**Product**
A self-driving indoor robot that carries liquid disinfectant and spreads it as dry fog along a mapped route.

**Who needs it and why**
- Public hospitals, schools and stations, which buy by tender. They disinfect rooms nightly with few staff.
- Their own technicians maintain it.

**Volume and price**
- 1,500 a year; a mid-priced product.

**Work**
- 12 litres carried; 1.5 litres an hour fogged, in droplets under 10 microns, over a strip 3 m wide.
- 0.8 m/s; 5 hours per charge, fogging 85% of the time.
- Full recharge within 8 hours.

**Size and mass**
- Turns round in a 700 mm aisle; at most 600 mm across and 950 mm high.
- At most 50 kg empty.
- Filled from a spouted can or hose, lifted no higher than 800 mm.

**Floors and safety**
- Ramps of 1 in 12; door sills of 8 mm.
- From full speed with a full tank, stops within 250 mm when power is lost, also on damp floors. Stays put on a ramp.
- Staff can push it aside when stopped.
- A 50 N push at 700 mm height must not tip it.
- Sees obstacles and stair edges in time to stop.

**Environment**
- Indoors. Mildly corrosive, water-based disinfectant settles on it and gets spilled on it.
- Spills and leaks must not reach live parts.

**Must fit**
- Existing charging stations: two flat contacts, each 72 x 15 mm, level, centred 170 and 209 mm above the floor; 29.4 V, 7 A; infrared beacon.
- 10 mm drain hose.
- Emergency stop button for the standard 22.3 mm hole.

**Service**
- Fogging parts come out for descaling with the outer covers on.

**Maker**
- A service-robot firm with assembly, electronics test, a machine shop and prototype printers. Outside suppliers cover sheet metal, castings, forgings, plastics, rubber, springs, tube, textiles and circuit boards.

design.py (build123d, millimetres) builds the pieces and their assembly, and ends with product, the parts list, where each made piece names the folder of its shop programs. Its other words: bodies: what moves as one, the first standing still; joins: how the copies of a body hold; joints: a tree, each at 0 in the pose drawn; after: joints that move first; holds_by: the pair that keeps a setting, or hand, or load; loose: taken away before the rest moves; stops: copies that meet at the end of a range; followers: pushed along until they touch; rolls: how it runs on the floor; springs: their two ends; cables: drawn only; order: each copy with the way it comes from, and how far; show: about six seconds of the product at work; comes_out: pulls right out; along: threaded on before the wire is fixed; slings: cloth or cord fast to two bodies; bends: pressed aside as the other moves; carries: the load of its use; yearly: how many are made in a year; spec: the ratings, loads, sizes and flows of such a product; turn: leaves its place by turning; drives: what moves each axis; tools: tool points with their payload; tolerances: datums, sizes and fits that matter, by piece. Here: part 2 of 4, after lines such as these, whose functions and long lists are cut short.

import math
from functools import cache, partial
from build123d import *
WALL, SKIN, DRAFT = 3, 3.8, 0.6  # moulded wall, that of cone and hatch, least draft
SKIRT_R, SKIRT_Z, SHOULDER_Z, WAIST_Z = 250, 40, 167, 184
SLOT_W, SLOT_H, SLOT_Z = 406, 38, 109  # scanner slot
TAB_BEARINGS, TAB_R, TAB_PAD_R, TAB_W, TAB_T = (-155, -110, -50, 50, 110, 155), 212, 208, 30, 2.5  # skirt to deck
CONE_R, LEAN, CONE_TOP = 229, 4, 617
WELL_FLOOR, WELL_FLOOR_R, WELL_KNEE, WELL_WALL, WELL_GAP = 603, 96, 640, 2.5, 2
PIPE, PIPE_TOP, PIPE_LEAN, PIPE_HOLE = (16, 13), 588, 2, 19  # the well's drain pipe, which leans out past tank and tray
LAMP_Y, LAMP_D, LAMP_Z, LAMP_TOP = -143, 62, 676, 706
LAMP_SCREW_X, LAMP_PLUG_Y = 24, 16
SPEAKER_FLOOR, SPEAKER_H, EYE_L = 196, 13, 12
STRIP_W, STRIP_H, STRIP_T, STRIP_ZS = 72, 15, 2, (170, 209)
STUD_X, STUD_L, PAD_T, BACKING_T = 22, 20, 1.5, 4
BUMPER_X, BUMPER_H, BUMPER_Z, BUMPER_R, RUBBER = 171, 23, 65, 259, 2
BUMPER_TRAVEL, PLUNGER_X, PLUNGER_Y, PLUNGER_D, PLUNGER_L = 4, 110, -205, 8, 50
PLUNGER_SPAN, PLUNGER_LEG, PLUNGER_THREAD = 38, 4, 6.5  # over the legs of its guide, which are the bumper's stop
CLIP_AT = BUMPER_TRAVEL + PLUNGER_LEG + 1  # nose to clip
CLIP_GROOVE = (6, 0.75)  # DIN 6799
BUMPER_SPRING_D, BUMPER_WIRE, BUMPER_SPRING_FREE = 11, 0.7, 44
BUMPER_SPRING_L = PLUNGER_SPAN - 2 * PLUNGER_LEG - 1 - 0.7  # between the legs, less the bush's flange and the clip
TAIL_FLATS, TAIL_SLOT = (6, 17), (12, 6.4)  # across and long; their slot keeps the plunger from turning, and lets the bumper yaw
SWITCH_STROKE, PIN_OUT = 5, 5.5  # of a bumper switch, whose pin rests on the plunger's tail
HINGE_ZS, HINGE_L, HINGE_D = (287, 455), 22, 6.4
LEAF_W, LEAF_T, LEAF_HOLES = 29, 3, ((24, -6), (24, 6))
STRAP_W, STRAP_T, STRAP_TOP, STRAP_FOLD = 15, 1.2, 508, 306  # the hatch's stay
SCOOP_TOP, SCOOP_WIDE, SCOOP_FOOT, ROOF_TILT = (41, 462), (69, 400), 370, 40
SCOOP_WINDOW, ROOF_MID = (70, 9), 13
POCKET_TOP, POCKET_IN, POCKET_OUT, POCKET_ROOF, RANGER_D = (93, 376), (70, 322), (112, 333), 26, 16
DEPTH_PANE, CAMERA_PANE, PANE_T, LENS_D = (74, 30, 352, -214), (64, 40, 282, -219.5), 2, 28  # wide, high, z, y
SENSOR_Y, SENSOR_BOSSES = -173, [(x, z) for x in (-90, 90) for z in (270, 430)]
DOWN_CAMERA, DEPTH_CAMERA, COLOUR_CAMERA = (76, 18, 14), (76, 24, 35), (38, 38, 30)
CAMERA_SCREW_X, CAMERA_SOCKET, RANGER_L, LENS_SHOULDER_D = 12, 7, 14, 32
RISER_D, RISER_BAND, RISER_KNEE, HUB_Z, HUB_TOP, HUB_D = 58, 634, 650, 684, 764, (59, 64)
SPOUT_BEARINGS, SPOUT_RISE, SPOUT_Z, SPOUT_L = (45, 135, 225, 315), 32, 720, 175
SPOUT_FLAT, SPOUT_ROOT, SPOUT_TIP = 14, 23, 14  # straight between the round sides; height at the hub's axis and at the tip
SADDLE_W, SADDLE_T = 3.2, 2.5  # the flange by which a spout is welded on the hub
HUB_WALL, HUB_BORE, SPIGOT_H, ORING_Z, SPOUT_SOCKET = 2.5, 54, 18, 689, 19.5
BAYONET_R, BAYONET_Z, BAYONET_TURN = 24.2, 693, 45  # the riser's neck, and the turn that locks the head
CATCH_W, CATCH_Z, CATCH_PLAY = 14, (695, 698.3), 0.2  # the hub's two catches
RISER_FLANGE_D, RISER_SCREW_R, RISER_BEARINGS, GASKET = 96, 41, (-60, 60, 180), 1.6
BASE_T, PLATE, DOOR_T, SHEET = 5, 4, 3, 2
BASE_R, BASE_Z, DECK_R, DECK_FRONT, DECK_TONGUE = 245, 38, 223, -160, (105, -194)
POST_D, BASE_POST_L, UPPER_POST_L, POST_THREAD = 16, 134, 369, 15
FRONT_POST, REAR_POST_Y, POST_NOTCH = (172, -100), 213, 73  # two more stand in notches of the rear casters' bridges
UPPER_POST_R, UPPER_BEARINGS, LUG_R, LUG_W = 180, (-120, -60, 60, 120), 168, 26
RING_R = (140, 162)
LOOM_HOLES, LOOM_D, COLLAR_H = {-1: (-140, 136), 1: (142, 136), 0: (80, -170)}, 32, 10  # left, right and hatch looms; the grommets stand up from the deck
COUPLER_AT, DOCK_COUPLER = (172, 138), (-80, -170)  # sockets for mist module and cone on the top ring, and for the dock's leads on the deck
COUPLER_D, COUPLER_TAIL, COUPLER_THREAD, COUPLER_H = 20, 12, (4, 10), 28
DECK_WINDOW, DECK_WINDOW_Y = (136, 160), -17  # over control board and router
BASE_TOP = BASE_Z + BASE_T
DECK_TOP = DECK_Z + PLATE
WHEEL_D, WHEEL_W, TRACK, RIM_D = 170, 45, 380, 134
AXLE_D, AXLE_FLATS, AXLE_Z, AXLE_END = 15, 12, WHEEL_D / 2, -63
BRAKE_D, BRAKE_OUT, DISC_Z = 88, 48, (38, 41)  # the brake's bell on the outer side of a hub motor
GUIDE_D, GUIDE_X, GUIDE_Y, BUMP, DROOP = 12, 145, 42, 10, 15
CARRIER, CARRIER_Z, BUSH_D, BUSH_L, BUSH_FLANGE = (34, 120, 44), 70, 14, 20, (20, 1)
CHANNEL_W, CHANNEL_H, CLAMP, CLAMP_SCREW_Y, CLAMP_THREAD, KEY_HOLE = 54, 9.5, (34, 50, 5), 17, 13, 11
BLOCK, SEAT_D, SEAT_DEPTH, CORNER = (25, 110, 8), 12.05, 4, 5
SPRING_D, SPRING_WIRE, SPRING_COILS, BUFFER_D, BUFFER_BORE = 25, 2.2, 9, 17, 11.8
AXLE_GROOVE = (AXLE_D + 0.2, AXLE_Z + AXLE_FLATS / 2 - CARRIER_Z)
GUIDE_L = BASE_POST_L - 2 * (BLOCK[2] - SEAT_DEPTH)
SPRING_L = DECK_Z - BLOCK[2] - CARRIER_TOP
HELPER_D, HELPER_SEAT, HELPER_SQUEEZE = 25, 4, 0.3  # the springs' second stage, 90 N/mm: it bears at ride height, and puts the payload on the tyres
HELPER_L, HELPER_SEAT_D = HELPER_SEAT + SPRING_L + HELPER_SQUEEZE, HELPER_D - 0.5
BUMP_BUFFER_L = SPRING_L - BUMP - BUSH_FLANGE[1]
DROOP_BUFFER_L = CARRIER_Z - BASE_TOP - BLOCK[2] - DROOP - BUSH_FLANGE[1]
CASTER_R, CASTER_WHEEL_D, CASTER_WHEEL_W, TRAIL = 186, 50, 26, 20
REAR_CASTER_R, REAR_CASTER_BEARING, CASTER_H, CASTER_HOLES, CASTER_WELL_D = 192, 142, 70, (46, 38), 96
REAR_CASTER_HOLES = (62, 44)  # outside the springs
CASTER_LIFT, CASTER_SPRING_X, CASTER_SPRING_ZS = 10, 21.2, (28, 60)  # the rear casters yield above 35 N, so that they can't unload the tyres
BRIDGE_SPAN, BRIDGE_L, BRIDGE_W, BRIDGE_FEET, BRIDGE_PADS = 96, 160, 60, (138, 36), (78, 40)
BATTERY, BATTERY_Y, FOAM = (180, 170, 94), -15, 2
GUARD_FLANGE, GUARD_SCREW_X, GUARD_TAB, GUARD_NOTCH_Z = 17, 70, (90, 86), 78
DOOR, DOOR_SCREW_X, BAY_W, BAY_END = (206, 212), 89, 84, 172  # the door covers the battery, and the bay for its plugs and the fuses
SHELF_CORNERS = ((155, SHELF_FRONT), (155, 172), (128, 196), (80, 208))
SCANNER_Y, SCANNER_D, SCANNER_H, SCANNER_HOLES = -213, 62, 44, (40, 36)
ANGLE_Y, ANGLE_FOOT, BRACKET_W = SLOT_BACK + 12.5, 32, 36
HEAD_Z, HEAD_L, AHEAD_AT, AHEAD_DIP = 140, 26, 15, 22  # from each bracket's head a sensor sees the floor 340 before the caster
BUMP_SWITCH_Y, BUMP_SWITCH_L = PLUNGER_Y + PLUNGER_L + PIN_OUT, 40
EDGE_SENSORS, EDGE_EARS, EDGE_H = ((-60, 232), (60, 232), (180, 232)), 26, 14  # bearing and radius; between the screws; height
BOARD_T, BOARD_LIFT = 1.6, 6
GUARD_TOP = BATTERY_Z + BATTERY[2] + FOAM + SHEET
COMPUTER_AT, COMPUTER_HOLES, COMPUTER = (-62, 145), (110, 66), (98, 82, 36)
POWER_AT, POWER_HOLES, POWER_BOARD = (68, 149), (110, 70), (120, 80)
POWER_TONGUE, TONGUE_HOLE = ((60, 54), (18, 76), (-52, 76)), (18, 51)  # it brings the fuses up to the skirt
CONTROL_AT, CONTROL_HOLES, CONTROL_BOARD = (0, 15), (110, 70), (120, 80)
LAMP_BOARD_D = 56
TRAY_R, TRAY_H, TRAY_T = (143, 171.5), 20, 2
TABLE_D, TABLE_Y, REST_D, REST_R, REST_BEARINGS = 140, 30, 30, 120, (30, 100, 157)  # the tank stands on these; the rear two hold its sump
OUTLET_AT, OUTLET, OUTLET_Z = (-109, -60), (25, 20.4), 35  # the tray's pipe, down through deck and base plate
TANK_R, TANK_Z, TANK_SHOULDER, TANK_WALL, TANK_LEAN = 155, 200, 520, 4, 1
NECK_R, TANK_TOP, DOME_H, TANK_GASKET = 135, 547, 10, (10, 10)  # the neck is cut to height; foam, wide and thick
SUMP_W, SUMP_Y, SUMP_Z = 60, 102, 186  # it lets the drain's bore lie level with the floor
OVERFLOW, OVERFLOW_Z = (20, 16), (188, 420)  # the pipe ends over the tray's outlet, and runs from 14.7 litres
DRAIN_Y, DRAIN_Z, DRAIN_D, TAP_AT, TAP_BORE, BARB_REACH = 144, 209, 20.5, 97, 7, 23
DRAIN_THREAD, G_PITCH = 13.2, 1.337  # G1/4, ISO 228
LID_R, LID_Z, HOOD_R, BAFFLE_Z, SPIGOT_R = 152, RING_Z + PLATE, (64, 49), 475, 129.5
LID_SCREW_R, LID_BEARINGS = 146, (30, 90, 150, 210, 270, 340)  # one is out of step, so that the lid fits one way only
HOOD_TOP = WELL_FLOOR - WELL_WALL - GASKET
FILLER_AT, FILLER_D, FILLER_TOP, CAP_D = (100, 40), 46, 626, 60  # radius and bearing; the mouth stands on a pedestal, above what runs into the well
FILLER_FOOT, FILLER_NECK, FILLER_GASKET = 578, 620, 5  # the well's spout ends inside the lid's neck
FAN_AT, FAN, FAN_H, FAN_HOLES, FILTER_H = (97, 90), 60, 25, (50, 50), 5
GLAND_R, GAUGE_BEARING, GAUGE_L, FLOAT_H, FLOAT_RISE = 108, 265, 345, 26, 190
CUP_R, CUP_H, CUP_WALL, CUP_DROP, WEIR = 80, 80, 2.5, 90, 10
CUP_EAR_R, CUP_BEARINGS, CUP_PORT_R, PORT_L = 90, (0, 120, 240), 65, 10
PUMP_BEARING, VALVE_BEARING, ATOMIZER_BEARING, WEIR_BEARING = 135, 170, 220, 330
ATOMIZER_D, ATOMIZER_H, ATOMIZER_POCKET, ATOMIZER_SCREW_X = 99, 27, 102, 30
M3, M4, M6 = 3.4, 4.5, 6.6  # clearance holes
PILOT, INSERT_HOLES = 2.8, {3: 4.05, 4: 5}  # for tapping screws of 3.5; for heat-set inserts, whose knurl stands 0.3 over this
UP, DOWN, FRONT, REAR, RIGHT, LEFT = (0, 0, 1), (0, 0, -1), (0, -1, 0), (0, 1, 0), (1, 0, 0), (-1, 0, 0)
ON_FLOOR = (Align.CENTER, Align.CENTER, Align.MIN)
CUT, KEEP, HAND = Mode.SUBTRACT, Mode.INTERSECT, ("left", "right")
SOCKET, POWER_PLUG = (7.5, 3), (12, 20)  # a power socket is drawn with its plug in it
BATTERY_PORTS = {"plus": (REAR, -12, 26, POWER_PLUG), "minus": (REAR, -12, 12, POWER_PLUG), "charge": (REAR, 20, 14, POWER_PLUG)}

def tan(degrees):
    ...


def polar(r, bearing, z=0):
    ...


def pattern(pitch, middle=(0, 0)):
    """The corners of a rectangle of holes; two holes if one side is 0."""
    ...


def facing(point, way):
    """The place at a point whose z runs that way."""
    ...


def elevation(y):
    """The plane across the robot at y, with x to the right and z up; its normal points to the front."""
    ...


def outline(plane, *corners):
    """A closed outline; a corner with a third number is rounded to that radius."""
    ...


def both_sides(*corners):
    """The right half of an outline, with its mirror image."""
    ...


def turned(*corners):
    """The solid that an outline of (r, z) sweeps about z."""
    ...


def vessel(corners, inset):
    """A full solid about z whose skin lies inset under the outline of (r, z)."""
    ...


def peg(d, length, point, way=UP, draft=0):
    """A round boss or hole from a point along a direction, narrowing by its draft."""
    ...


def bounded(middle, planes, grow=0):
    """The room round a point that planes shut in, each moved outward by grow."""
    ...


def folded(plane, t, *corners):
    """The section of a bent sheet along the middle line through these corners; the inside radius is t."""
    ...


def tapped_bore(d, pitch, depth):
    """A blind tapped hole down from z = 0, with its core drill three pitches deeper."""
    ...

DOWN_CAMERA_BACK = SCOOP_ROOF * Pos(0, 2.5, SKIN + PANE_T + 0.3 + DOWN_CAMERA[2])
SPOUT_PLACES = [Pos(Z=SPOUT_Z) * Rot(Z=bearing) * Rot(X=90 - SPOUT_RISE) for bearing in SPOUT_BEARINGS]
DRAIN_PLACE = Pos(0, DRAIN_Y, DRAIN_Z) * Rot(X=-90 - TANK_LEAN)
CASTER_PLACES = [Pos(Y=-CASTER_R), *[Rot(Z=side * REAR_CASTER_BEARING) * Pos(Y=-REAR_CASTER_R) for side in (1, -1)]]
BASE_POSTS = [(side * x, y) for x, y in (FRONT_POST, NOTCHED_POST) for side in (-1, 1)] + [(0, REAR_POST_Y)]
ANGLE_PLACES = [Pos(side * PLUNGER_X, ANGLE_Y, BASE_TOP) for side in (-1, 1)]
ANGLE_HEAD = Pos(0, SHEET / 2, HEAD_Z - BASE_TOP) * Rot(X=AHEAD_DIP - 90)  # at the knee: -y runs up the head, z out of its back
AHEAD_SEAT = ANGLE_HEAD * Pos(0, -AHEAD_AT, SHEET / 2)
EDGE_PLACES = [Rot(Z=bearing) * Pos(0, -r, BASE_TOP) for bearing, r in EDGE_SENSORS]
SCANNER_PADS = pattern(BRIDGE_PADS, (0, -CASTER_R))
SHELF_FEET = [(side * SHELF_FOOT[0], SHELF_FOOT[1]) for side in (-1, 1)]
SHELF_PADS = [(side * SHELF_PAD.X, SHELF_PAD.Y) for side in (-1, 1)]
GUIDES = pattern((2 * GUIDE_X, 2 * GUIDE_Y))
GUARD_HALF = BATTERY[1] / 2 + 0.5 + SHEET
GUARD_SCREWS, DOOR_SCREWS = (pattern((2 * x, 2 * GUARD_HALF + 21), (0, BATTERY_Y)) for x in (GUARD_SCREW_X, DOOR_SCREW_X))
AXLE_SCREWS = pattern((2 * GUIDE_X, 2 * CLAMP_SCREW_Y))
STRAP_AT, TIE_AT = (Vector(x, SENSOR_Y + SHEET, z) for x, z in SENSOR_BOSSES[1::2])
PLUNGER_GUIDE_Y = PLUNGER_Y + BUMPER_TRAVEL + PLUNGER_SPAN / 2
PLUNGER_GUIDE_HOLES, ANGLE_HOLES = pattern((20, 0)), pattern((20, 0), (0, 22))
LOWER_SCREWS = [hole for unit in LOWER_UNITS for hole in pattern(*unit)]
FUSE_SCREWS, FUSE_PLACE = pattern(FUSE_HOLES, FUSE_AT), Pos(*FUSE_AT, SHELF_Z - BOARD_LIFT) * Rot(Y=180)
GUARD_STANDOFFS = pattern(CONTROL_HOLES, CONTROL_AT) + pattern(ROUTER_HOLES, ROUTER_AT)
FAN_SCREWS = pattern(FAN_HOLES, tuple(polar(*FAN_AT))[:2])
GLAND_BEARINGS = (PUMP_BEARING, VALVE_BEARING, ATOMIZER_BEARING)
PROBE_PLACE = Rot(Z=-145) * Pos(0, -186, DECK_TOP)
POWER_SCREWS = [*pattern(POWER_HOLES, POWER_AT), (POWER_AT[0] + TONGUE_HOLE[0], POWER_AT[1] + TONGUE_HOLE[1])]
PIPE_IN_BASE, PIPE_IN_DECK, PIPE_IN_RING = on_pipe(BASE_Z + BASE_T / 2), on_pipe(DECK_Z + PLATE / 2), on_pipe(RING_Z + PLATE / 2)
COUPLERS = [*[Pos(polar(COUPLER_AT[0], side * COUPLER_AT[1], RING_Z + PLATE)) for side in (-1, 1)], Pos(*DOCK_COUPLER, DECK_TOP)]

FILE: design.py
def make_floor_window():  # behind the slit in the scoop's roof
    with BuildPart() as pane:
        with BuildSketch():
            SlotOverall(SCOOP_WINDOW[0] + 8, SCOOP_WINDOW[1] + 9)
        extrude(amount=PANE_T)
    return pane.part


def make_camera_window():
    with BuildPart() as pane:
        with BuildSketch():
            SlotOverall(*CAMERA_PANE[:2])
            Circle(LENS_D / 2 + 0.4, mode=CUT)
        extrude(amount=PANE_T)
    return pane.part


def camera_screws():
    """Where the cameras' screws bear on the back of the sensor plate; z points out of it."""
    upright = [facing((side * CAMERA_SCREW_X, SENSOR_Y + SHEET, pane[2]), REAR) for pane in (DEPTH_PANE, CAMERA_PANE) for side in (-1, 1)]
    return upright + [DOWN_CAMERA_BACK * Pos(side * CAMERA_SCREW_X, 0, SHEET) for side in (-1, 1)]


def make_sensor_plate():
    (_, low), (x, high) = SENSOR_BOSSES[0], SENSOR_BOSSES[-1]
    tip, y = (DOWN_CAMERA_BACK * Pos(0, -7, SHEET / 2)).position, SENSOR_Y + SHEET / 2
    knee = tip.Z - (y - tip.Y) * tan(ROOF_TILT)
    with BuildPart() as plate:
        extrude(folded(Plane.YZ, SHEET, (y, low - 10), (y, knee), (tip.Y, tip.Z)), x + 10, both=True)
        extrude(outline(elevation(SENSOR_Y + 5),
                        *both_sides((x + 9, low - 9, 6), (x + 9, low + 9, 6), (32, low + 30, 10), (32, high - 30, 10), (x + 9, high - 9, 6),
                                                             (x + 9, high + 9, 6), (32, high + 9, 5), (32, high + 60))), 30, mode=KEEP)
        for hole in SENSOR_BOSSES:
            add(peg(4.2, SHEET, (hole[0], SENSOR_Y, hole[1]), REAR), mode=CUT)
        for place in camera_screws():
            add(peg(M3, SHEET, (0, 0, 0), DOWN).moved(place), mode=CUT)
    return plate.part


# Charging contacts: z points out of the cone, from its skin

def make_charging_strip():
    with BuildPart() as strip:
        with BuildSketch():
            RectangleRounded(STRIP_W, STRIP_H, 2)
        extrude(amount=STRIP_T)
    return strip.part


def cone_skin(inset=0):
    return peg(2 * (CONE_R - 1 - inset), 100, (0, -50, 1 - CONE_R), REAR)


def make_contact_pad():
    with BuildPart() as pad:
        with BuildSketch(Plane.XY.offset(-4)):
            RectangleRounded(STRIP_W + 2, STRIP_H + 2, 3)
        extrude(amount=4 + PAD_T, taper=2)
        add(cone_skin(), mode=CUT)
        with Locations(*pattern((2 * STUD_X, 0))):
            Hole(3.2)
    return pad.part


def make_contact_backing():
    with BuildPart() as backing:
        with BuildSketch(Plane.XY.offset(-SKIN)):
            RectangleRounded(2 * STUD_X + 16, STRIP_H, 3)
        extrude(amount=-BACKING_T, taper=2)
        add(cone_skin(SKIN), mode=KEEP)
        with Locations(*pattern((2 * STUD_X, 0))):
            Hole(M4 / 2, 20)
    return backing.part


# Bumper

def bumper_bar(inset, inner):
    """The curved bar from its face less inset back to the radius inner."""
    with BuildPart() as bar:
        with BuildSketch(elevation(-170)):
            with Locations((0, BUMPER_Z)):
                RectangleRounded(2 * (BUMPER_X + 0.5 - inset), BUMPER_H + 1 - 2 * inset, 4 - inset)
        extrude(amount=95, taper=DRAFT)
        add(turned((inner, 0), (BUMPER_R - inset, 0), (BUMPER_R - inset, 100), (inner, 100)), mode=KEEP)
    return bar.part


def rail_pockets():
    return [peg(8.6, 40, (side * PLUNGER_X, PLUNGER_Y - WALL, BUMPER_Z), FRONT, -2) for side in (-1, 1)]


def make_bumper_rail():  # of metal, so that a touch at its end still reaches a switch
    with BuildPart() as rail:
        add(bumper_bar(RUBBER, SKIRT_R + BUMPER_TRAVEL + 0.2))
        with BuildPart():
            for side in (-1, 1):
                add(peg(13, 40, (side * PLUNGER_X, PLUNGER_Y, BUMPER_Z), FRONT, -2))
            Cylinder(BUMPER_R - RUBBER - 1, 100, align=ON_FLOOR, mode=KEEP)
        fillet([edge for face in rail.faces() for wire in face.inner_wires() for edge in wire.edges()], 1)
        add(rail_pockets(), mode=CUT)
        for side in (-1, 1):
            add(peg(5, WALL, (side * PLUNGER_X, PLUNGER_Y, BUMPER_Z), FRONT), mode=CUT)
    return rail.part


def make_bumper_rubber():
    with BuildPart() as rubber:
        add(bumper_bar(0, SKIRT_R + BUMPER_TRAVEL + 0.4))
        add(bumper_bar(RUBBER, SKIRT_R), mode=CUT)
        for side in (-1, 1):  # a key reaches the rail's screws
            add(peg(3.5, 20, (side * PLUNGER_X, -BUMPER_R + 20, BUMPER_Z), REAR), mode=CUT)
    return rubber.part


# Nozzle

def make_riser():
    r, spigot, top = RISER_D / 2, HUB_BORE / 2 - 0.2, HUB_Z + SPIGOT_H
    floor, flange, root = WELL_FLOOR + GASKET, RISER_FLANGE_D / 2, HUB_BORE / 2 - 2.1
    side, under = CATCH_W / 2 + CATCH_PLAY, CATCH_Z[1] + CATCH_PLAY
    with BuildPart() as riser:
        revolve(outline(Plane.XZ, (r + 3.5, floor), (flange, floor), (flange, floor + WALL), (r + 6, floor + WALL, 1.5), (r + 1.2, RISER_BAND), (r + 0.9, RISER_KNEE),
                        (r + 0.4, RISER_KNEE), (r, HUB_Z),
                        (spigot, HUB_Z), (spigot, ORING_Z - 1.7), (root, ORING_Z - 1.7), (root, ORING_Z + 1.7), (spigot, ORING_Z + 1.7),
                        (spigot, BAYONET_Z - 0.8), (spigot - 0.8, BAYONET_Z), (BAYONET_R, BAYONET_Z), (BAYONET_R, top - 0.8), (BAYONET_R - 0.8, top),
                        (BAYONET_R - 2.2, top), (BAYONET_R - 1.9, HUB_Z - 2), (r - 2.7, HUB_Z - 6), (r - 2.2, RISER_KNEE), (r - 1.7, RISER_BAND)), Axis.Z)
        with BuildPart():  # bayonet: two hooks, each with a lead-in and a stop
            for turn in (0, 180):
                extrude(outline(Plane.YZ.rotated((0, 0, turn)), (-side, top), (-side, under + 1), (3 - side, under), (side, under),
                                (side, BAYONET_Z), (side + 2.5, BAYONET_Z), (side + 2.5, top)), r)
            add(turned((BAYONET_R - 1, BAYONET_Z), (spigot - 0.8, BAYONET_Z), (spigot - 0.2, BAYONET_Z + 2), (spigot - 0.2, top - 0.8),
                       (spigot - 1, top), (BAYONET_R - 1, top)), mode=KEEP)
        with BuildSketch(Plane.XY.offset(floor)):
            with Locations(*[polar(RISER_SCREW_R, bearing) for bearing in RISER_BEARINGS]):
                Circle(M4 / 2)
        extrude(amount=WALL, mode=CUT)
    return riser.part


def hub_r(z):
    return (HUB_D[0] + (HUB_D[1] - HUB_D[0]) * (z - HUB_Z) / (HUB_TOP - HUB_Z)) / 2


def hub_body(inset=0):
    low, high = HUB_Z - 60, HUB_TOP + 60
    return turned((0, low), (hub_r(low) - inset, low), (hub_r(high) - inset, high), (0, high))


def duct(start, end, high_start, high_end):
    """A length of the spout's oblong section along z."""
    with BuildPart() as part:
        with BuildSketch(Plane.XY.offset(start)):
            SlotCenterToCenter(SPOUT_FLAT, high_start)
        extrude(amount=end - start, taper=math.degrees(math.atan((high_start - high_end) / 2 / abs(end - start))))
    return part.part


def spout_socket():
    with BuildPart() as socket:
        with BuildSketch(Plane.XY.offset(20)):
            SlotCenterToCenter(SPOUT_FLAT, SPOUT_SOCKET)
        extrude(amount=40)
    return socket.part


def spout_bore():
    return duct(0, SPOUT_L + 1, SPOUT_ROOT - 6, SPOUT_TIP - 3.5)


def make_spout():
    onto_spout = SPOUT_PLACES[0].inverse()
    with BuildPart() as spout:
        add(duct(15, 60, SPOUT_ROOT + 2 * SADDLE_W - 1.5, SPOUT_ROOT + 2 * SADDLE_W - 3))
        add(hub_body(-SADDLE_T).moved(onto_spout), mode=KEEP)
        add(duct(15, SPOUT_L, SPOUT_ROOT - 0.8, SPOUT_TIP))
        add(hub_body().moved(onto_spout), mode=CUT)
        fillet([edge for face in spout.faces().filter_by(GeomType.CONE) for wire in face.inner_wires() for edge in wire.edges()], 1.5)
        with BuildPart():  # lip that locates it in the hub
            add(duct(50, 20, SPOUT_SOCKET - 0.1, SPOUT_SOCKET - 0.7))
            add(hub_body(HUB_WALL).moved(onto_spout), mode=CUT)
        add(spout_bore(), mode=CUT)
    return spout.part


def moulded_hub():
    top, bore, (low, high) = HUB_TOP - WALL, HUB_BORE / 2, CATCH_Z
    with BuildPart() as hub:
        revolve(outline(Plane.XZ, (hub_r(HUB_Z), HUB_Z), (hub_r(top), top), (hub_r(top) - HUB_WALL, top), (bore - 0.05, low),
                        (bore + 0.05, HUB_Z + 2), (bore + 0.7, HUB_Z)), Axis.Z)
        with BuildPart():  # catches that turn under the riser's hooks
            with BuildSketch(Plane.XY.offset(low)):
                Rectangle(HUB_D[1], CATCH_W, rotation=-SPOUT_BEARINGS[0])
            extrude(amount=high - low, taper=1)
            add(turned((BAYONET_R + 0.4, low), (bore + 1, low), (bore + 1, high), (BAYONET_R + 0.5, high)), mode=KEEP)
    return hub.part


def make_nozzle_hub():
    with BuildPart() as hub:
        add(moulded_hub())
        for place in SPOUT_PLACES:
            add(spout_socket().moved(Rot(Z=-SPOUT_BEARINGS[0]) * place), mode=CUT)
    return hub.part


def make_hub_cap():
    under = HUB_TOP - WALL
    lip = hub_r(under) - HUB_WALL - 0.15
    with BuildPart() as cap:
        revolve(outline(Plane.XZ, (0, 0), (lip - 1.9, 0), (lip - 1.8, -3), (lip - 0.2, -3), (lip, 0), (hub_r(under), 0),
                        (hub_r(under) - 0.05, WALL, 2), (0, WALL)), Axis.Z)
    return cap.part


# Frame

def holes(d, points):
    """A sketch of round holes."""
    with BuildSketch() as sketch:
        with Locations(*[tuple(point)[:2] for point in points]):
            Circle(d / 2)
    return sketch.sketch


def spots(places, points):
    """Where the points of a piece lie once it stands at each of the places."""
    return [(place * Pos(*point)).position for place in places for point in points]


PLUNGER_GUIDE_PLACES = [Pos(side * PLUNGER_X, PLUNGER_GUIDE_Y, BASE_TOP) for side in (-1, 1)]
BRIDGE_FOOT_SPOTS = spots(CASTER_PLACES, pattern(BRIDGE_FEET))
PLUNGER_GUIDE_SPOTS, ANGLE_SPOTS = spots(PLUNGER_GUIDE_PLACES, PLUNGER_GUIDE_HOLES), spots(ANGLE_PLACES, ANGLE_HOLES)
BRACKET_SPOTS = PLUNGER_GUIDE_SPOTS + ANGLE_SPOTS
EDGE_SPOTS = spots(EDGE_PLACES, pattern((EDGE_EARS, 0)))
UPPER_POSTS = [polar(UPPER_POST_R, bearing) for bearing in UPPER_BEARINGS]
LUGS = [polar(LUG_R, bearing) for bearing in UPPER_BEARINGS]
LID_SCREWS = [polar(LID_SCREW_R, bearing) for bearing in LID_BEARINGS]
CUP_PORTS = [polar(CUP_PORT_R, bearing) for bearing in (PUMP_BEARING, VALVE_BEARING)]
TABS = [polar(TAB_R, bearing) for bearing in TAB_BEARINGS]


def make_base_plate():
    with BuildPart() as plate:
        with BuildSketch() as shape:
            Circle(BASE_R)
            with Locations(*pattern((TRACK + 60, 0))):  # open at the side, where a wheel slides out
                RectangleRounded(WHEEL_W + 69, WHEEL_D - 4, 8, mode=CUT)
            fillet(shape.vertices().filter_by(lambda corner: abs(corner.X) > TRACK / 2), 4)
            with Locations((0, BATTERY_Y)):  # the battery goes in from below
                RectangleRounded(BATTERY[0] + 2, BATTERY[1] + 2, 3, mode=CUT)
            with Locations((0, BAY_END / 2)):
                RectangleRounded(BAY_W, BAY_END, 8, mode=CUT)
            add(holes(OUTLET[0] + 1, [OUTLET_AT]), mode=CUT)
            add(holes(PIPE_HOLE, [PIPE_IN_BASE]), mode=CUT)
            add(holes(KEY_HOLE, AXLE_SCREWS), mode=CUT)
            add(holes(CASTER_WELL_D, [place.position for place in CASTER_PLACES]), mode=CUT)
            add(holes(10, [place.position for place in EDGE_PLACES]), mode=CUT)
            add(holes(M6, BASE_POSTS + GUIDES), mode=CUT)
            add(holes(4, BRIDGE_FOOT_SPOTS + BRACKET_SPOTS + GUARD_SCREWS + DOOR_SCREWS + SHELF_FEET), mode=CUT)  # tapped M4
            add(holes(3, EDGE_SPOTS), mode=CUT)  # tapped M3
        extrude(amount=BASE_T)
    return plate.part


def make_battery_door():
    with BuildPart() as door:
        with BuildSketch():
            RectangleRounded(*DOOR, 10)
            with Locations((0, BAY_END / 2 - BATTERY_Y)):
                RectangleRounded(BAY_W + 12, BAY_END + 12, 10)
            add(holes(OUTLET[0] + 6, [(OUTLET_AT[0], OUTLET_AT[1] - BATTERY_Y)]), mode=CUT)
            add(holes(M4, [(x, y - BATTERY_Y) for x, y in DOOR_SCREWS]), mode=CUT)
        extrude(amount=DOOR_T)
    return door.part


def make_deck():
    with BuildPart() as deck:
        with BuildSketch():
            Circle(DECK_R)
            with Locations((0, DECK_FRONT)):
                Rectangle(2 * DECK_R, DECK_R, align=(Align.CENTER, Align.MAX), mode=CUT)
            with Locations((0, DECK_TONGUE[1] / 2)):
                RectangleRounded(2 * DECK_TONGUE[0], -DECK_TONGUE[1], 12)
            with Locations(*pattern((TRACK + 20, 0))):  # for the tyres at the top of their travel
                RectangleRounded(WHEEL_W + 29, 60, 8, mode=CUT)
            with Locations((0, DECK_WINDOW_Y)):
                RectangleRounded(*DECK_WINDOW, 12, mode=CUT)
            add(holes(LOOM_D, LOOM_HOLES.values()), mode=CUT)
            add(holes(COUPLER_D + 0.5, [DOCK_COUPLER]), mode=CUT)
            add(holes(OUTLET[0] + 1, [OUTLET_AT]), mode=CUT)
            add(holes(PIPE_HOLE, [PIPE_IN_DECK]), mode=CUT)
            add(holes(M6, BASE_POSTS + GUIDES + UPPER_POSTS), mode=CUT)
            add(holes(4, TABS + [PROBE_PLACE.position]), mode=CUT)  # tapped M4
        extrude(amount=PLATE)
    return deck.part


def make_top_ring():
    with BuildPart() as ring:
        with BuildSketch():
            Circle(RING_R[1])
            with Locations(*[Rot(Z=bearing) * Pos(Y=-RING_R[1]) for bearing in UPPER_BEARINGS]):
                SlotCenterToCenter(2 * (UPPER_POST_R - RING_R[1]) - 4, 26, rotation=90)
            add(holes(COUPLER_D + 12, [place.position for place in COUPLERS[:2]]))
            add(holes(PIPE_HOLE + 8, [PIPE_IN_RING]))
            Circle(RING_R[0], mode=CUT)
            add(holes(COUPLER_D + 0.5, [place.position for place in COUPLERS[:2]]), mode=CUT)
            add(holes(PIPE_HOLE, [PIPE_IN_RING]), mode=CUT)
            add(holes(M6, UPPER_POSTS), mode=CUT)
            add(holes(4, LUGS + LID_SCREWS), mode=CUT)  # tapped M4
        extrude(amount=PLATE)
    return ring.part


def tapped_bar(d, length):
    """A round bar with an M6 thread in each end."""
    with BuildPart() as bar:
        Cylinder(d / 2, length, align=ON_FLOOR)
        chamfer(bar.edges().filter_by(GeomType.CIRCLE), 0.5)
        with Locations(Pos(Z=length), Rot(X=180)):
            add(tapped_bore(6, 1, POST_THREAD), mode=CUT)
    return bar.part


def make_base_post():
    return tapped_bar(POST_D, BASE_POST_L)


def make_upper_post():
    return tapped_bar(POST_D, UPPER_POST_L)


def make_caster_bridge():
    leg, foot, top = (BRIDGE_SPAN + PLATE) / 2, BASE_TOP + PLATE / 2, CASTER_H + PLATE / 2
    with BuildPart() as bridge:
        extrude(folded(Plane.XZ, PLATE, (-BRIDGE_L / 2, foot), (-leg, foot), (-leg, top), (leg, top), (leg, foot), (BRIDGE_L / 2, foot)),
                BRIDGE_W / 2, both=True)
        fillet(bridge.edges().filter_by(Axis.Z).filter_by(lambda edge: abs(edge.center().X) > BRIDGE_L / 2 - 1), 5)
        with BuildSketch():  # a post stands in one of these notches
            with Locations(*pattern((2 * POST_NOTCH + POST_D, 0))):
                SlotCenterToCenter(POST_D, POST_D + 2)
        extrude(amount=CASTER_H, mode=CUT)
        extrude(holes(5, pattern(BRIDGE_FEET)), 2 * CASTER_H, mode=CUT)
        extrude(holes(4, pattern(CASTER_HOLES) + pattern(REAR_CASTER_HOLES) + pattern(BRIDGE_PADS)), 2 * CASTER_H, mode=CUT)  # tapped M4
    return bridge.part


def make_battery_guard():
    leg, top, foot = GUARD_HALF - SHEET / 2, GUARD_TOP - SHEET / 2, BASE_TOP + SHEET / 2
    half, tab = BATTERY[0] / 2 - 4, BATTERY[0] / 2 + 0.5 + SHEET / 2
    end = GUARD_HALF + GUARD_FLANGE
    with BuildPart() as guard:
        extrude(folded(Plane.YZ, SHEET, (-end, foot), (-leg, foot), (-leg, top), (leg, top), (leg, foot), (end, foot)), half, both=True)
        extrude(folded(Plane.XZ, SHEET, (-tab, GUARD_TOP - GUARD_TAB[1]), (-tab, top), (tab, top), (tab, GUARD_TOP - GUARD_TAB[1])),
                GUARD_TAB[0] / 2, both=True)
        extrude(outline(elevation(end + 1), *both_sides((BAY_W / 2, 0), (BAY_W / 2, GUARD_NOTCH_Z, 6))), GUARD_HALF, mode=CUT)  # for the battery's plugs
        extrude(holes(5, [(x, y - BATTERY_Y) for x, y in GUARD_SCREWS]), GUARD_TOP, mode=CUT)
        extrude(holes(4.2, [(x, y - BATTERY_Y) for x, y in GUARD_STANDOFFS]), GUARD_TOP, mode=CUT)
    return guard.part


def make_battery_pad():
    with BuildPart() as pad:
        with BuildSketch():
            RectangleRounded(BATTERY[0] - 20, BATTERY[1] - 20, 10)
            RectangleRounded(BATTERY[0] - 80, BATTERY[1] - 80, 10, mode=CUT)
        extrude(amount=FOAM + 1)
    return pad.part


def shelf(inserts):
    with BuildPart() as plate:
        with BuildSketch():
            add(outline(Plane.XY, *both_sides(*[(x, y, 6) for x, y in SHELF_CORNERS])))
            add(holes(POST_D + 8, BASE_POSTS[-1:]), mode=CUT)
            add(holes(5, SHELF_FEET + SHELF_PADS), mode=CUT)
            add(holes(4.2, inserts), mode=CUT)
        extrude(amount=SHEET)
    return plate.part


def make_lower_shelf():
    return shelf(LOWER_SCREWS + FUSE_SCREWS)


def make_upper_shelf():
    return shelf(pattern(COMPUTER_HOLES, COMPUTER_AT) + POWER_SCREWS)


def make_scanner_plate():
    half, front, back = BRIDGE_PADS[0] / 2 + 8, SCANNER_Y - SCANNER_HOLES[1] / 2 - 7, BRIDGE_PADS[1] / 2 - CASTER_R + 8
    with BuildPart() as plate:
        with BuildSketch():
            add(outline(Plane.XY, *both_sides((half, front, 8), (half, back, 5))))
            add(holes(M4, SCANNER_PADS), mode=CUT)
            add(holes(M3, pattern(SCANNER_HOLES, (0, SCANNER_Y))), mode=CUT)
        extrude(amount=SHEET)
    return plate.part

def make_angle_bracket():
    """Carries a bumper switch, the scanner tray and, on its leaning head, a floor sensor."""
    knee, tip = (tuple((ANGLE_HEAD * Pos(Y=-along)).position)[1:] for along in (0, HEAD_L))
    with BuildPart() as bracket:
        extrude(folded(Plane.YZ, SHEET, (ANGLE_FOOT, SHEET / 2), (SHEET / 2, SHEET / 2), knee, tip), BRACKET_W / 2, both=True)
        extrude(holes(M4, ANGLE_HOLES), SHEET, mode=CUT)
        for d, z in ((8.4, BUMPER_Z), (4.5, SLOT_Z)):
            add(peg(d, SHEET, (0, 0, z - BASE_TOP), REAR), mode=CUT)
        with BuildSketch(Plane(AHEAD_SEAT)):
            Circle(5)
            add(holes(3, pattern((EDGE_EARS, 0))))  # tapped M3
        extrude(amount=-SHEET, mode=CUT)
    return bracket.part


def make_plunger_guide():
    t, high = PLUNGER_LEG, BUMPER_Z - BASE_TOP
    leg = (PLUNGER_SPAN - t) / 2
    with BuildPart() as guide:
        extrude(folded(Plane.YZ, t, (-leg, high + 11), (-leg, t / 2), (leg, t / 2), (leg, high + 11)), BRACKET_W / 2, both=True)
        extrude(holes(M4, PLUNGER_GUIDE_HOLES), t, mode=CUT)
        add(peg(PLUNGER_D + 2, t, (0, -PLUNGER_SPAN / 2, high), REAR), mode=CUT)
        with BuildSketch(elevation(PLUNGER_SPAN / 2)):
            with Locations((0, high)):
                SlotOverall(*TAIL_SLOT)
        extrude(amount=t, mode=CUT)
    return guide.part


def make_plunger():
    """Its nose is at z = 0, its tail toward -z."""
    with BuildPart() as plunger:
        add(peg(PLUNGER_D, PLUNGER_L, (0, 0, 0), DOWN))
        chamfer(plunger.edges().filter_by(GeomType.CIRCLE), 0.5)
        with BuildSketch(Plane.XY.offset(-CLIP_AT)):
            Circle(PLUNGER_D)
            Circle(CLIP_GROOVE[0] / 2, mode=CUT)
        extrude(amount=-CLIP_GROOVE[1], mode=CUT)
        add(tapped_bore(4, 0.7, PLUNGER_THREAD), mode=CUT)
        with Locations(*[(side * (TAIL_FLATS[0] + PLUNGER_D) / 2, 0, -PLUNGER_L) for side in (-1, 1)]):
            Box(PLUNGER_D, PLUNGER_D, TAIL_FLATS[1], align=ON_FLOOR, mode=CUT)
    return plunger.part


def tube(outer, inner, length):
    with BuildPart() as part:
        with BuildSketch():
            Circle(outer / 2)
            Circle(inner / 2, mode=CUT)
        extrude(amount=length)
    return part.part


def make_bumper_spring():
    return tube(BUMPER_SPRING_D, BUMPER_SPRING_D - 2 * BUMPER_WIRE, BUMPER_SPRING_L)


# Suspension

def make_guide():
    return tapped_bar(GUIDE_D, GUIDE_L)


def make_guide_block():
    with BuildPart() as block:
        with BuildSketch():
            RectangleRounded(*BLOCK[:2], CORNER)
        extrude(amount=BLOCK[2])
        with Locations(*[(0, side * GUIDE_Y, BLOCK[2]) for side in (-1, 1)]):
            CounterBoreHole(M6 / 2, SEAT_D / 2, SEAT_DEPTH)
        chamfer([wire.edge() for wire in block.faces().sort_by(Axis.Z)[-1].inner_wires()], 0.4)
        with Locations(*[(0, side * CLAMP_SCREW_Y, BLOCK[2]) for side in (-1, 1)]):  # a key reaches the axle's screws from below
            Hole(KEY_HOLE / 2)
    return block.part


def make_carrier():
    """Its underside is at z = 0; the axle lies in a groove across it, flat against the groove's floor."""
    with BuildPart() as carrier:
        with BuildSketch():
            RectangleRounded(*CARRIER[:2], CORNER)
        extrude(amount=CARRIER[2])
        Box(2 * CARRIER[0], CHANNEL_W, CHANNEL_H, align=ON_FLOOR, mode=CUT)
        Box(2 * CARRIER[0], *AXLE_GROOVE, align=ON_FLOOR, mode=CUT)
        with Locations(*[(0, side * GUIDE_Y, CARRIER[2]) for side in (-1, 1)]):
            CounterSinkHole(BUSH_D / 2, BUSH_D / 2 + 0.4, counter_sink_angle=90)
        with Locations(*[Pos(0, side * GUIDE_Y) * Rot(X=180) for side in (-1, 1)]):
            CounterSinkHole(BUSH_D / 2, BUSH_D / 2 + 0.4, counter_sink_angle=90)
        with Locations(*[Pos(0, side * CLAMP_SCREW_Y, CHANNEL_H) * Rot(X=180) for side in (-1, 1)]):
            add(tapped_bore(6, 1, CLAMP_THREAD), mode=CUT)
        with Locations((0, 0, CARRIER[2])):
            Hole(HELPER_SEAT_D / 2, HELPER_SEAT)
        chamfer(carrier.edges(Select.LAST).filter_by(GeomType.CIRCLE).sort_by(Axis.Z)[-1], 0.4)
    return carrier.part


def make_axle_clamp():
    with BuildPart() as clamp:
        with BuildSketch():
            RectangleRounded(*CLAMP[:2], 4)
            add(holes(M6, pattern((0, 2 * CLAMP_SCREW_Y))), mode=CUT)
        extrude(amount=CLAMP[2])
    return clamp.part


def make_wheel_spring():
    return tube(SPRING_D, SPRING_D - 2 * SPRING_WIRE, SPRING_L)


def make_helper_spring():
    with BuildPart() as helper:
        Cylinder(HELPER_D / 2, HELPER_L, align=ON_FLOOR)
    return helper.part


def make_bump_buffer():
    return tube(BUFFER_D, BUFFER_BORE, BUMP_BUFFER_L)


def make_droop_buffer():
    return tube(BUFFER_D, BUFFER_BORE, DROOP_BUFFER_L)


# Mist module

def tray_body(inset=0):
    """Its floor rises to a table and six rests, between which liquid runs to the outlet."""
    (low, high), top = TRAY_R, TANK_Z - DECK_TOP
    rests = [(REST_D, polar(REST_R, side * bearing)) for bearing in REST_BEARINGS for side in (-1, 1)]
    with BuildPart() as body:
        add(vessel([(low, 0, 10), (2 * high - low, 2 * TRAY_H)], inset))
        for d, at in [(TABLE_D, Vector(0, TABLE_Y)), *rests]:
            add(vessel([(d / 2 + 2 * top * tan(5), -top), (d / 2, top, 5)], TRAY_T - inset).moved(Pos(at)), mode=CUT)
        fillet([edge for wire in body.faces().sort_by(Axis.Z)[0].inner_wires() for edge in wire.edges()], 4 - inset)
    return body.part


def make_drip_tray():
    with BuildPart() as tray:
        add(tray_body())
        add(tray_body(TRAY_T), mode=CUT)
        split(bisect_by=Plane.XY.offset(TRAY_H), keep=Keep.BOTTOM)
        with Locations((*OUTLET_AT, TRAY_T)):
            Hole(OUTLET[0] / 2)
    return tray.part


def make_tray_outlet():
    return tube(*OUTLET, DECK_TOP + TRAY_T - OUTLET_Z)


def tank_body(inset=0):
    """As moulded, its neck shut by a dome. A flat at the rear, over the sump, takes the drain."""
    foot, lean = TANK_R - (TANK_SHOULDER - TANK_Z) * tan(TANK_LEAN), tan(TANK_LEAN)
    root, dome, deep = TANK_SHOULDER + 10, TANK_TOP + DOME_H, DRAIN_Y + 2 - SUMP_Y
    flat = [Plane(DRAIN_PLACE), Plane(DRAIN_PLACE * Pos(Y=-24) * Rot(X=-30))]
    with BuildPart() as sump:
        with BuildSketch(Plane.XY.offset(SUMP_Z + inset)):
            with Locations((0, SUMP_Y + deep / 2)):
                RectangleRounded(SUMP_W - 2 * inset, deep - 2 * inset, 10 - inset)
        extrude(amount=DRAIN_Z + 20 - SUMP_Z, taper=-TANK_LEAN)
        fillet(sump.faces().sort_by(Axis.Z)[0].edges(), 7 - inset)
    with BuildPart() as body:
        add(vessel([(foot, TANK_Z, 14), (TANK_R, TANK_SHOULDER, 12), (NECK_R + (TANK_TOP - root) * lean, root, 6),
                    (NECK_R - DOME_H * lean, dome, 6)], inset))
        add(sump.part)
        fillet(body.edges(Select.NEW).filter_by(lambda edge: edge.bounding_box().max.Z < TANK_Z + 14), 2 + inset)
        add(bounded((0, TANK_R + 20, DRAIN_Z), flat, inset), mode=CUT)
    return body.part


def make_tank():
    with BuildPart() as tank:
        add(tank_body())
        add(tank_body(TANK_WALL), mode=CUT)
        split(bisect_by=Plane.XY.offset(TANK_TOP), keep=Keep.BOTTOM)
        add(peg(DRAIN_D, 2 * TANK_WALL, (0, 0, 0), DOWN).moved(DRAIN_PLACE), mode=CUT)
        add(peg(OVERFLOW[0], 2 * TANK_WALL, (*OUTLET_AT, TANK_Z)), mode=CUT)
    return tank.part


def make_overflow_pipe():
    return tube(*OVERFLOW, OVERFLOW_Z[1] - OVERFLOW_Z[0])


def make_tank_gasket():
    wide, thick = TANK_GASKET
    return tube(2 * (SPIGOT_R + wide), 2 * (SPIGOT_R - 1), thick)


def make_filler_gasket():
    return tube(FILLER_D + 17, FILLER_D + 3, FILLER_GASKET)


RISER_BOSSES = [polar(RISER_SCREW_R, bearing, HOOD_TOP) for bearing in RISER_BEARINGS]
FAN_BOSSES = [Vector(x, y, LID_Z + WALL) for x, y in FAN_SCREWS]


def lid_pilots():
    return [peg(INSERT_HOLES[4], 9, at, DOWN) for at in RISER_BOSSES] + [peg(PILOT, 9.5, at, DOWN) for at in FAN_BOSSES]


def filler_bore():
    return peg(FILLER_D + 5.6, FILLER_NECK - LID_Z, polar(*FILLER_AT, FILLER_NECK), DOWN, -DRAFT)


def make_tank_lid():
    """With the hood that gathers the fog, the baffle under it and the filler's neck."""
    top, (foot, crown), mouth = LID_Z + WALL, HOOD_R, HUB_BORE / 2
    with BuildPart() as lid:
        revolve(outline(Plane.XZ, (mouth, HOOD_TOP), (crown, HOOD_TOP), (foot, top), (LID_R, top), (LID_R, LID_Z),
                        (SPIGOT_R, LID_Z), (SPIGOT_R - 0.4, LID_Z - 13), (SPIGOT_R - 1.9, LID_Z - 13), (SPIGOT_R - 2.2, LID_Z),
                        (foot + 0.6, LID_Z), (foot - 0.3, BAFFLE_Z), (foot - 1.7, BAFFLE_Z), (foot - 2.6, LID_Z + 1.5),
                        (crown - 2, HOOD_TOP - WALL), (mouth, HOOD_TOP - WALL)), Axis.Z)
        add(peg(FILLER_D + 12, FILLER_NECK - top, polar(*FILLER_AT, top), UP, DRAFT))
        add(filler_bore(), mode=CUT)
        for d, places in ((10, RISER_BOSSES), (7.2, FAN_BOSSES)):
            for at in places:
                add(peg(d, 9.5, at - Vector(0, 0, 2), DOWN, DRAFT))
        add(lid_pilots(), mode=CUT)
        with BuildSketch(Plane.XY.offset(LID_Z)):
            add(holes(FAN - 4, [polar(*FAN_AT)]))
            add(holes(12.3, [polar(GLAND_R, bearing) for bearing in GLAND_BEARINGS + (GAUGE_BEARING,)]))
            add(holes(5, [polar(CUP_EAR_R, bearing) for bearing in CUP_BEARINGS] + LID_SCREWS))
        extrude(amount=WALL, mode=CUT)
    return lid.part


def cup_body(inset=0):
    return vessel([(CUP_R - CUP_H * tan(1), 0, 4), (CUP_R + 20 * tan(1), CUP_H + 20)], inset)


def weir():
    with BuildPart() as notch:
        extrude(outline(elevation(-CUP_R - 3), *both_sides((20, CUP_H - WEIR), (23, CUP_H + 1))), -12)
    return notch.part.rotate(Axis.Z, WEIR_BEARING)


def cup_cores():
    return [peg(11.4, PORT_L + CUP_WALL, port + Vector(0, 0, CUP_WALL), DOWN, DRAFT) for port in CUP_PORTS]


def moulded_cup():
    pocket = ATOMIZER_POCKET / 2
    with BuildPart() as cup:
        add(cup_body())
        with BuildSketch(Plane.XY.offset(CUP_H)):
            with Locations(*[Rot(Z=bearing) * Pos(Y=-CUP_EAR_R + 6) for bearing in CUP_BEARINGS]):
                SlotCenterToCenter(12, 16, rotation=90)
            add(holes(M4, [polar(CUP_EAR_R, bearing) for bearing in CUP_BEARINGS]), mode=CUT)
        extrude(amount=-WALL)
        add(cup_body(CUP_WALL), mode=CUT)
        split(bisect_by=Plane.XY.offset(CUP_H), keep=Keep.BOTTOM)
        add(weir(), mode=CUT)
        add(turned((pocket, CUP_WALL), (pocket + 1.8, CUP_WALL), (pocket + 1.6, CUP_WALL + 7), (pocket + 0.2, CUP_WALL + 7)))
        for port in CUP_PORTS:
            add(peg(18, PORT_L, port, DOWN, DRAFT))
        add(cup_cores(), mode=CUT)
        extrude(holes(M4, pattern((2 * ATOMIZER_SCREW_X, 0))), CUP_WALL, mode=CUT)
    return cup.part


def make_cup():
    with BuildPart() as cup:
        add(moulded_cup())
        with Locations(*CUP_PORTS):  # tapped G1/4
            Hole(DRAIN_THREAD / 2, PORT_L)
    return cup.part


def make_filler_cap():
    """A soft plug with a grip, which seals the filler all round; the tank breathes through fan and spouts."""
    plug = FILLER_D / 2 + 0.3
    with BuildPart() as cap:
        revolve(outline(Plane.XZ, (0, 0), (plug - 2.4, 0), (plug - 2.2, -10), (plug - 0.9, -10), (plug - 0.1, -8), (plug, 0), (CAP_D / 2, 0),
                        (CAP_D / 2 - 0.1, WALL), (0, WALL)), Axis.Z)
        with BuildSketch(Plane.XY.offset(WALL)):
            SlotOverall(36, 2.6)
        extrude(amount=6, taper=2)
    return cap.part


def make_riser_gasket():
    with BuildPart() as gasket:
        with BuildSketch():
            Circle(RISER_FLANGE_D / 2)
            Circle(RISER_D / 2 + 3.5, mode=CUT)
            add(holes(M4, [polar(RISER_SCREW_R, bearing) for bearing in RISER_BEARINGS]), mode=CUT)
        extrude(amount=2)
    return gasket.part


def make_lamp_gasket():
    return tube(LAMP_D + 1, LAMP_BOARD_D + 0.6, 1.5)


# Boards

def make_power_board():
    x, y = (size / 2 for size in POWER_BOARD)
    corners = [(-x, y), (-x, -y), (x, -y), *POWER_TONGUE, (POWER_TONGUE[-1][0], y)]
    with BuildPart() as board:
        with BuildSketch():
            add(outline(Plane.XY, *[(*corner, 3) for corner in corners]))
            add(holes(3.2, [*pattern(POWER_HOLES), TONGUE_HOLE]), mode=CUT)
        extrude(amount=BOARD_T)
    return board.part


def make_control_board():
    with BuildPart() as board:
        with BuildSketch():
            RectangleRounded(*CONTROL_BOARD, 3)
            add(holes(3.2, pattern(CONTROL_HOLES)), mode=CUT)
        extrude(amount=BOARD_T)
    return board.part


def make_lamp_board():
    with BuildPart() as board:
        with BuildSketch():
            Circle(LAMP_BOARD_D / 2)
            add(holes(3.2, pattern((2 * LAMP_SCREW_X, 0))), mode=CUT)
        extrude(amount=BOARD_T)
    return board.part


# Bought units

def make_hub_stator():
    """The hub motor's fixed part; z runs outward along the axle from the middle of the tyre."""
    shoulder = GUIDE_X + CARRIER[0] / 2 - TRACK / 2
    with BuildPart() as stator:
        add(turned((0, AXLE_END), (AXLE_D / 2, AXLE_END), (AXLE_D / 2, -11), (10, -11), (10, -3), (34, -3), (34, -12), (57, -12), (57, 12),
                   (34, 12), (34, 3),
                   (10, 3), (10, 11), (AXLE_D / 2, 11), (AXLE_D / 2, BRAKE_OUT - 4), (0, BRAKE_OUT - 4)))
        with PolarLocations(52, 27):  # slots between the wound teeth
            Box(12, 2.5, 24, mode=CUT)
        with Locations(*[(side * (AXLE_FLATS / 2 + 2), 0, shoulder) for side in (-1, 1)]):
            Box(4, AXLE_D, 50, align=(Align.CENTER, Align.CENTER, Align.MAX), mode=CUT)
    return stator.part


def make_hub_rotor():
    rim, side, bell = RIM_D / 2, WHEEL_W / 2 + 0.5, BRAKE_D / 2
    with BuildPart() as rotor:
        add(turned((0, BRAKE_OUT), (bell, BRAKE_OUT, 3), (bell, side), (rim, side), (rim, -side), (8, -side),
                   (8, -20.5), (13, -20.5), (13, -20), (16, -20), (16, -11), (20, -11),
                   (22, -19), (61, -19),
                   (61, 19), (22, 19), (20, 11), (16, 11), (16, 20), (13, 20), (13, side),
                   (bell - WALL, side), (bell - WALL, BRAKE_OUT - WALL), (0, BRAKE_OUT - WALL)))
        with Locations((0, 0, side)):
            with PolarLocations(rim - 3.5, 6):  # the cover's screws
                Hole(2.2, 1.5)
    return rotor.part


def make_wheel_brake():
    """Coil, springs, armature and counter plate, keyed to the axle; without current they pinch the rotor's disc."""
    (near, far), r, end = DISC_Z, BRAKE_D / 2 - 6, BRAKE_OUT - 4
    return turned((AXLE_D / 2, 24), (r, 24), (r, near - 0.1), (20, near - 0.1), (20, far + 0.1), (r, far + 0.1), (r, end), (AXLE_D / 2, end))


def make_hub_magnets():
    with BuildPart() as magnets:
        add(turned((57.6, -12), (61, -12), (61, 12), (57.6, 12)))
        with PolarLocations(58, 30):
            Box(4, 1.2, 24, mode=CUT)
    return magnets.part


def make_tyre():
    rim, r, half = RIM_D / 2, WHEEL_D / 2, WHEEL_W / 2
    grooves = [corner for z in (-7, 7) for corner in ((r, z - 1), (r - 2, z - 1), (r - 2, z + 1), (r, z + 1))]
    return turned((rim, -half), (r, -half, 9), *grooves, (r, half, 9), (rim, half))


def make_guide_bush():
    """Its flange lies under z = 0; the spring stands round it."""
    bore, seat, (flange, high) = GUIDE_D / 2 + 0.04, BUSH_D / 2 + 0.04, BUSH_FLANGE
    return turned((bore, -high), (flange / 2, -high), (flange / 2, 0), (seat, 0), (seat, BUSH_L - high), (bore, BUSH_L - high))


def caster_plate(pitch, margin, race, fork, head):
    """With the underside of its ball race, of the fork on its king pin, and of that pin's head at these heights."""
    with BuildPart() as plate:
        with BuildSketch(Plane.XY.offset(CASTER_H)):
            RectangleRounded(pitch[0] + 2 * margin, pitch[1] + 2 * margin, margin - 1)
            add(holes(M4, pattern(pitch)), mode=CUT)
        extrude(amount=-2.5)
        add(turned((0, CASTER_H - 2), (21, CASTER_H - 2), (19, race), (4, race), (4, fork), (8, fork), (7, head), (0, head)))
    return plate.part


def make_caster_fork():
    inner, axle = CASTER_WHEEL_W / 2 + 1, CASTER_WHEEL_D / 2
    with BuildPart() as fork:
        add(turned((4.05, 57.05), (21, 57.05), (21, 61.95), (4.05, 61.95)))
        for side in (-1, 1):
            extrude(outline(Plane.YZ.offset(side * (inner + 1)), (13, 58), (-13, 58), (-TRAIL - 9, axle - 7, 7), (-TRAIL + 7, axle - 7, 7)),
                    1, both=True)
        add(peg(6, 2 * inner + 6, (-inner - 3, -TRAIL, axle), RIGHT))
    return fork.part


def make_sprung_fork():
    """The axle rides in slots of the cheeks, under a spring on each side."""
    inner, axle, shelf = CASTER_WHEEL_W / 2 + 1, CASTER_WHEEL_D / 2, CASTER_SPRING_ZS[1]
    with BuildPart() as fork:
        add(turned((4.05, 62.05), (21, 62.05), (21, 64.95), (4.05, 64.95)))
        for side in (-1, 1):
            extrude(outline(Plane.YZ.offset(side * (inner + 1)), (12, 63), (-TRAIL - 8, 63), (-TRAIL - 8, axle - 8, 7), (-TRAIL + 8, axle - 8, 7)), 1, both=True)
            with Locations((side * (inner + 6.5), -TRAIL, shelf)):
                Box(13, 14, 2, align=ON_FLOOR)
            add(peg(7, 6, (side * CASTER_SPRING_X, -TRAIL, shelf), DOWN))
        with BuildSketch(Plane.YZ):
            with Locations((-TRAIL, axle + CASTER_LIFT / 2)):
                SlotCenterToCenter(CASTER_LIFT, 6.1, rotation=90)
        extrude(amount=inner + 2, both=True, mode=CUT)
    return fork.part


def make_sprung_axle():
    """With a seat for a spring on each end."""
    outer, axle, seat = CASTER_WHEEL_W / 2 + 3.1, CASTER_WHEEL_D / 2, CASTER_SPRING_ZS[0]
    with BuildPart() as pin:
        add(peg(6, 2 * outer, (-outer, -TRAIL, axle), RIGHT))
        for side in (-1, 1):
            with Locations((side * CASTER_SPRING_X, -TRAIL, axle)):
                Box(2 * (CASTER_SPRING_X - outer), 10, 2 * (seat - axle))
            add(peg(7, 6, (side * CASTER_SPRING_X, -TRAIL, seat)))
    return pin.part


def make_caster_wheel():
    r, half = CASTER_WHEEL_D / 2, CASTER_WHEEL_W / 2
    return turned((3.03, -half - 0.8), (8, -half - 0.8), (9, -half + 3), (17, -half + 3), (18, -half), (r, -half, 2.5), (r, half, 2.5), (18, half),
                  (17, half - 3), (9, half - 3), (8, half + 0.8), (3.03, half + 0.8))


def socket_place(size, way, along, z, socket=SOCKET):
    """The mouth of a socket on a case; z points out of it."""
    return facing((way[0] * size[0] / 2 or along, way[1] * size[1] / 2 or along, z), way) * Pos(Z=socket[1])


def sockets(size, ports):
    return [socket_place(size, *port) * peg(d, length + 1, (0, 0, 0), DOWN) for port in ports.values() for d, length in [(*port, SOCKET)[3]]]


def make_battery():
    with BuildPart() as pack:
        Box(*BATTERY, align=ON_FLOOR)
        fillet(pack.edges(), 5)
        add(sockets(BATTERY, BATTERY_PORTS))
        extrude(outline(Plane.XZ, *both_sides((45, 1), (45, -1.6))), 12.5, both=True)  # a pull strap lies flat under its middle
        extrude(outline(Plane.XZ, *both_sides((35, 0), (35, -0.5))), 12.5, both=True, mode=CUT)
    return pack.part


def unit(size, pitch, ports, fins=0):
    """A case with sockets, on a flange with screw holes; fins run across its top."""
    with BuildPart() as case:
        with BuildSketch():
            RectangleRounded(max(size[0], pitch[0] + 10), max(size[1], pitch[1] + 10), 3)
            add(holes(M3, pattern(pitch)), mode=CUT)
        extrude(amount=2)
        with BuildSketch():
            RectangleRounded(*size[:2], 2.5)
        extrude(amount=size[2])
        add(sockets(size, ports))
        if fins:
            with Locations((0, 0, size[2])):
                with GridLocations(size[0] / (fins + 1), 1, fins, 1):
                    Box(size[0] / (fins + 1) / 2, size[1], 12, mode=CUT)
    return case.part


def make_scanner():
    with BuildPart() as scanner:
        with BuildSketch():
            RectangleRounded(SCANNER_D, SCANNER_D, 12)
        extrude(amount=9)
        r = SCANNER_D / 2
        add(turned((0, 9), (r - 1, 9), (r - 1, SCANNER_H - 12), (r, SCANNER_H - 11), (r, SCANNER_H, 2), (0, SCANNER_H)))
        extrude(holes(3, pattern(SCANNER_HOLES)), 6, mode=CUT)
    return scanner.part


def camera(w, h, deep, corner):
    """Its back, with two tapped holes, is at z = 0; it looks toward -z; its socket is on the right."""
    with BuildPart() as case:
        with BuildSketch():
            RectangleRounded(w, h, corner)
        extrude(amount=-deep)
        extrude(holes(3, pattern((2 * CAMERA_SCREW_X, 0))), -6, mode=CUT)
        add(sockets((w, h), {"lead": (RIGHT, 0, -CAMERA_SOCKET)}))
    return case.part


def make_colour_camera():
    with BuildPart() as case:
        add(camera(*COLOUR_CAMERA, 4))
        barrel = SENSOR_Y - CAMERA_PANE[3] - COLOUR_CAMERA[2]
        for d, length in ((LENS_D, barrel), (LENS_SHOULDER_D, barrel - PANE_T - GASKET)):
            add(peg(d, length, (0, 0, -COLOUR_CAMERA[2]), DOWN))
        chamfer(case.edges().sort_by(Axis.Z)[0], 0.8)
    return case.part


def make_ranger():
    """Its sleeve has a lip on each side of the hatch."""
    seat, lip = RANGER_D / 2 + 0.1, RANGER_D / 2 + 0.8
    return turned((0, -0.8), (seat, -0.8), (lip, 0), (seat, 0), (seat, SKIN), (lip, SKIN), (lip, SKIN + 1.5), (7, SKIN + 1.5), (7, RANGER_L),
                  (0, RANGER_L))


def make_dock_receiver():
    return turned((0, 0), (2.5, 0, 1), (2.5, -SKIN - 0.1), (4, -SKIN - 0.1), (4, -EYE_L), (0, -EYE_L))


def make_bumper_switch():
    """Its nose is at z = 0."""
    return turned((2.05, 0), (4, 0), (4, BUMP_SWITCH_L), (0, BUMP_SWITCH_L), (0, 4 + SWITCH_STROKE), (2.55, 4 + SWITCH_STROKE), (2.55, 2), (2.05, 2))


def make_switch_pin():
    return turned((0, -PIN_OUT), (2, -PIN_OUT, 1), (2, 2), (2.5, 2), (2.5, 4), (0, 4))


def make_edge_sensor():
    with BuildPart() as sensor:
        with BuildSketch():
            SlotCenterToCenter(EDGE_EARS, 9)
            add(holes(M3, pattern((EDGE_EARS, 0))), mode=CUT)
        extrude(amount=2)
        Box(18, 13, EDGE_H, align=ON_FLOOR)
        Cylinder(4, 1, mode=CUT)
    return sensor.part


def make_leak_probe():
    """Its foot is on the deck; its finger reaches over the rim to the drip tray's floor."""
    with BuildPart() as probe:
        extrude(outline(Plane.YZ, (-6, 0), (11, 0), (11, TRAY_H + 2), (18, TRAY_H + 2), (44, TRAY_T + 1.5), (50, TRAY_T + 0.5),
                        (50, TRAY_T + 5), (20, TRAY_H + 7), (6, TRAY_H + 7), (6, 3), (-6, 3)), 6, both=True)
        extrude(holes(M4, [(0, 0)]), 3, mode=CUT)
    return probe.part


def hinge_leaf(side):
    """Side 1 has the outer knuckles and the pin, side -1 the middle knuckle."""
    barrel, half = HINGE_D - 0.4, HINGE_L / 2
    knuckles = {1: [(-half, half / 2 - 0.05), (half / 2 + 0.05, half / 2 - 0.05)], -1: [(-half / 2, half)]}
    with BuildPart() as leaf:
        with Locations((side * (HINGE_D - LEAF_T) / 2, LEAF_W / 2)):
            Box(LEAF_T, LEAF_W, HINGE_L)
        for z, length in knuckles[-side]:
            add(peg(HINGE_D + 1.6, length + 0.1, (0, 0, z - 0.05)), mode=CUT)
        for z, length in knuckles[side]:
            add(peg(barrel, length, (0, 0, z)))
        Cylinder(1.5 if side > 0 else 1.53, HINGE_L, mode=Mode.ADD if side > 0 else CUT)
        for y, z in LEAF_HOLES:
            add(peg(3, 10, (-5, y, z), RIGHT), mode=CUT)
    return leaf.part


def make_hatch_strap():
    """It hangs folded behind the shut hatch; its lower eyelet is at the origin."""
    top, fold, face, half = STRAP_TOP - STRAP_AT.Z, STRAP_FOLD - STRAP_AT.Z, STRAP_T / 2, STRAP_W / 2
    with BuildPart() as strap:
        extrude(folded(Plane.YZ, STRAP_T, (face, half), (face, -12), (12, -26), (12, fold), (21, fold), (21, top - 36), (face, top - 12),
                       (face, top + half)), half, both=True)
        for z in (0, top):
            add(peg(4, STRAP_T, (0, 0, z), REAR), mode=CUT)
    return strap.part
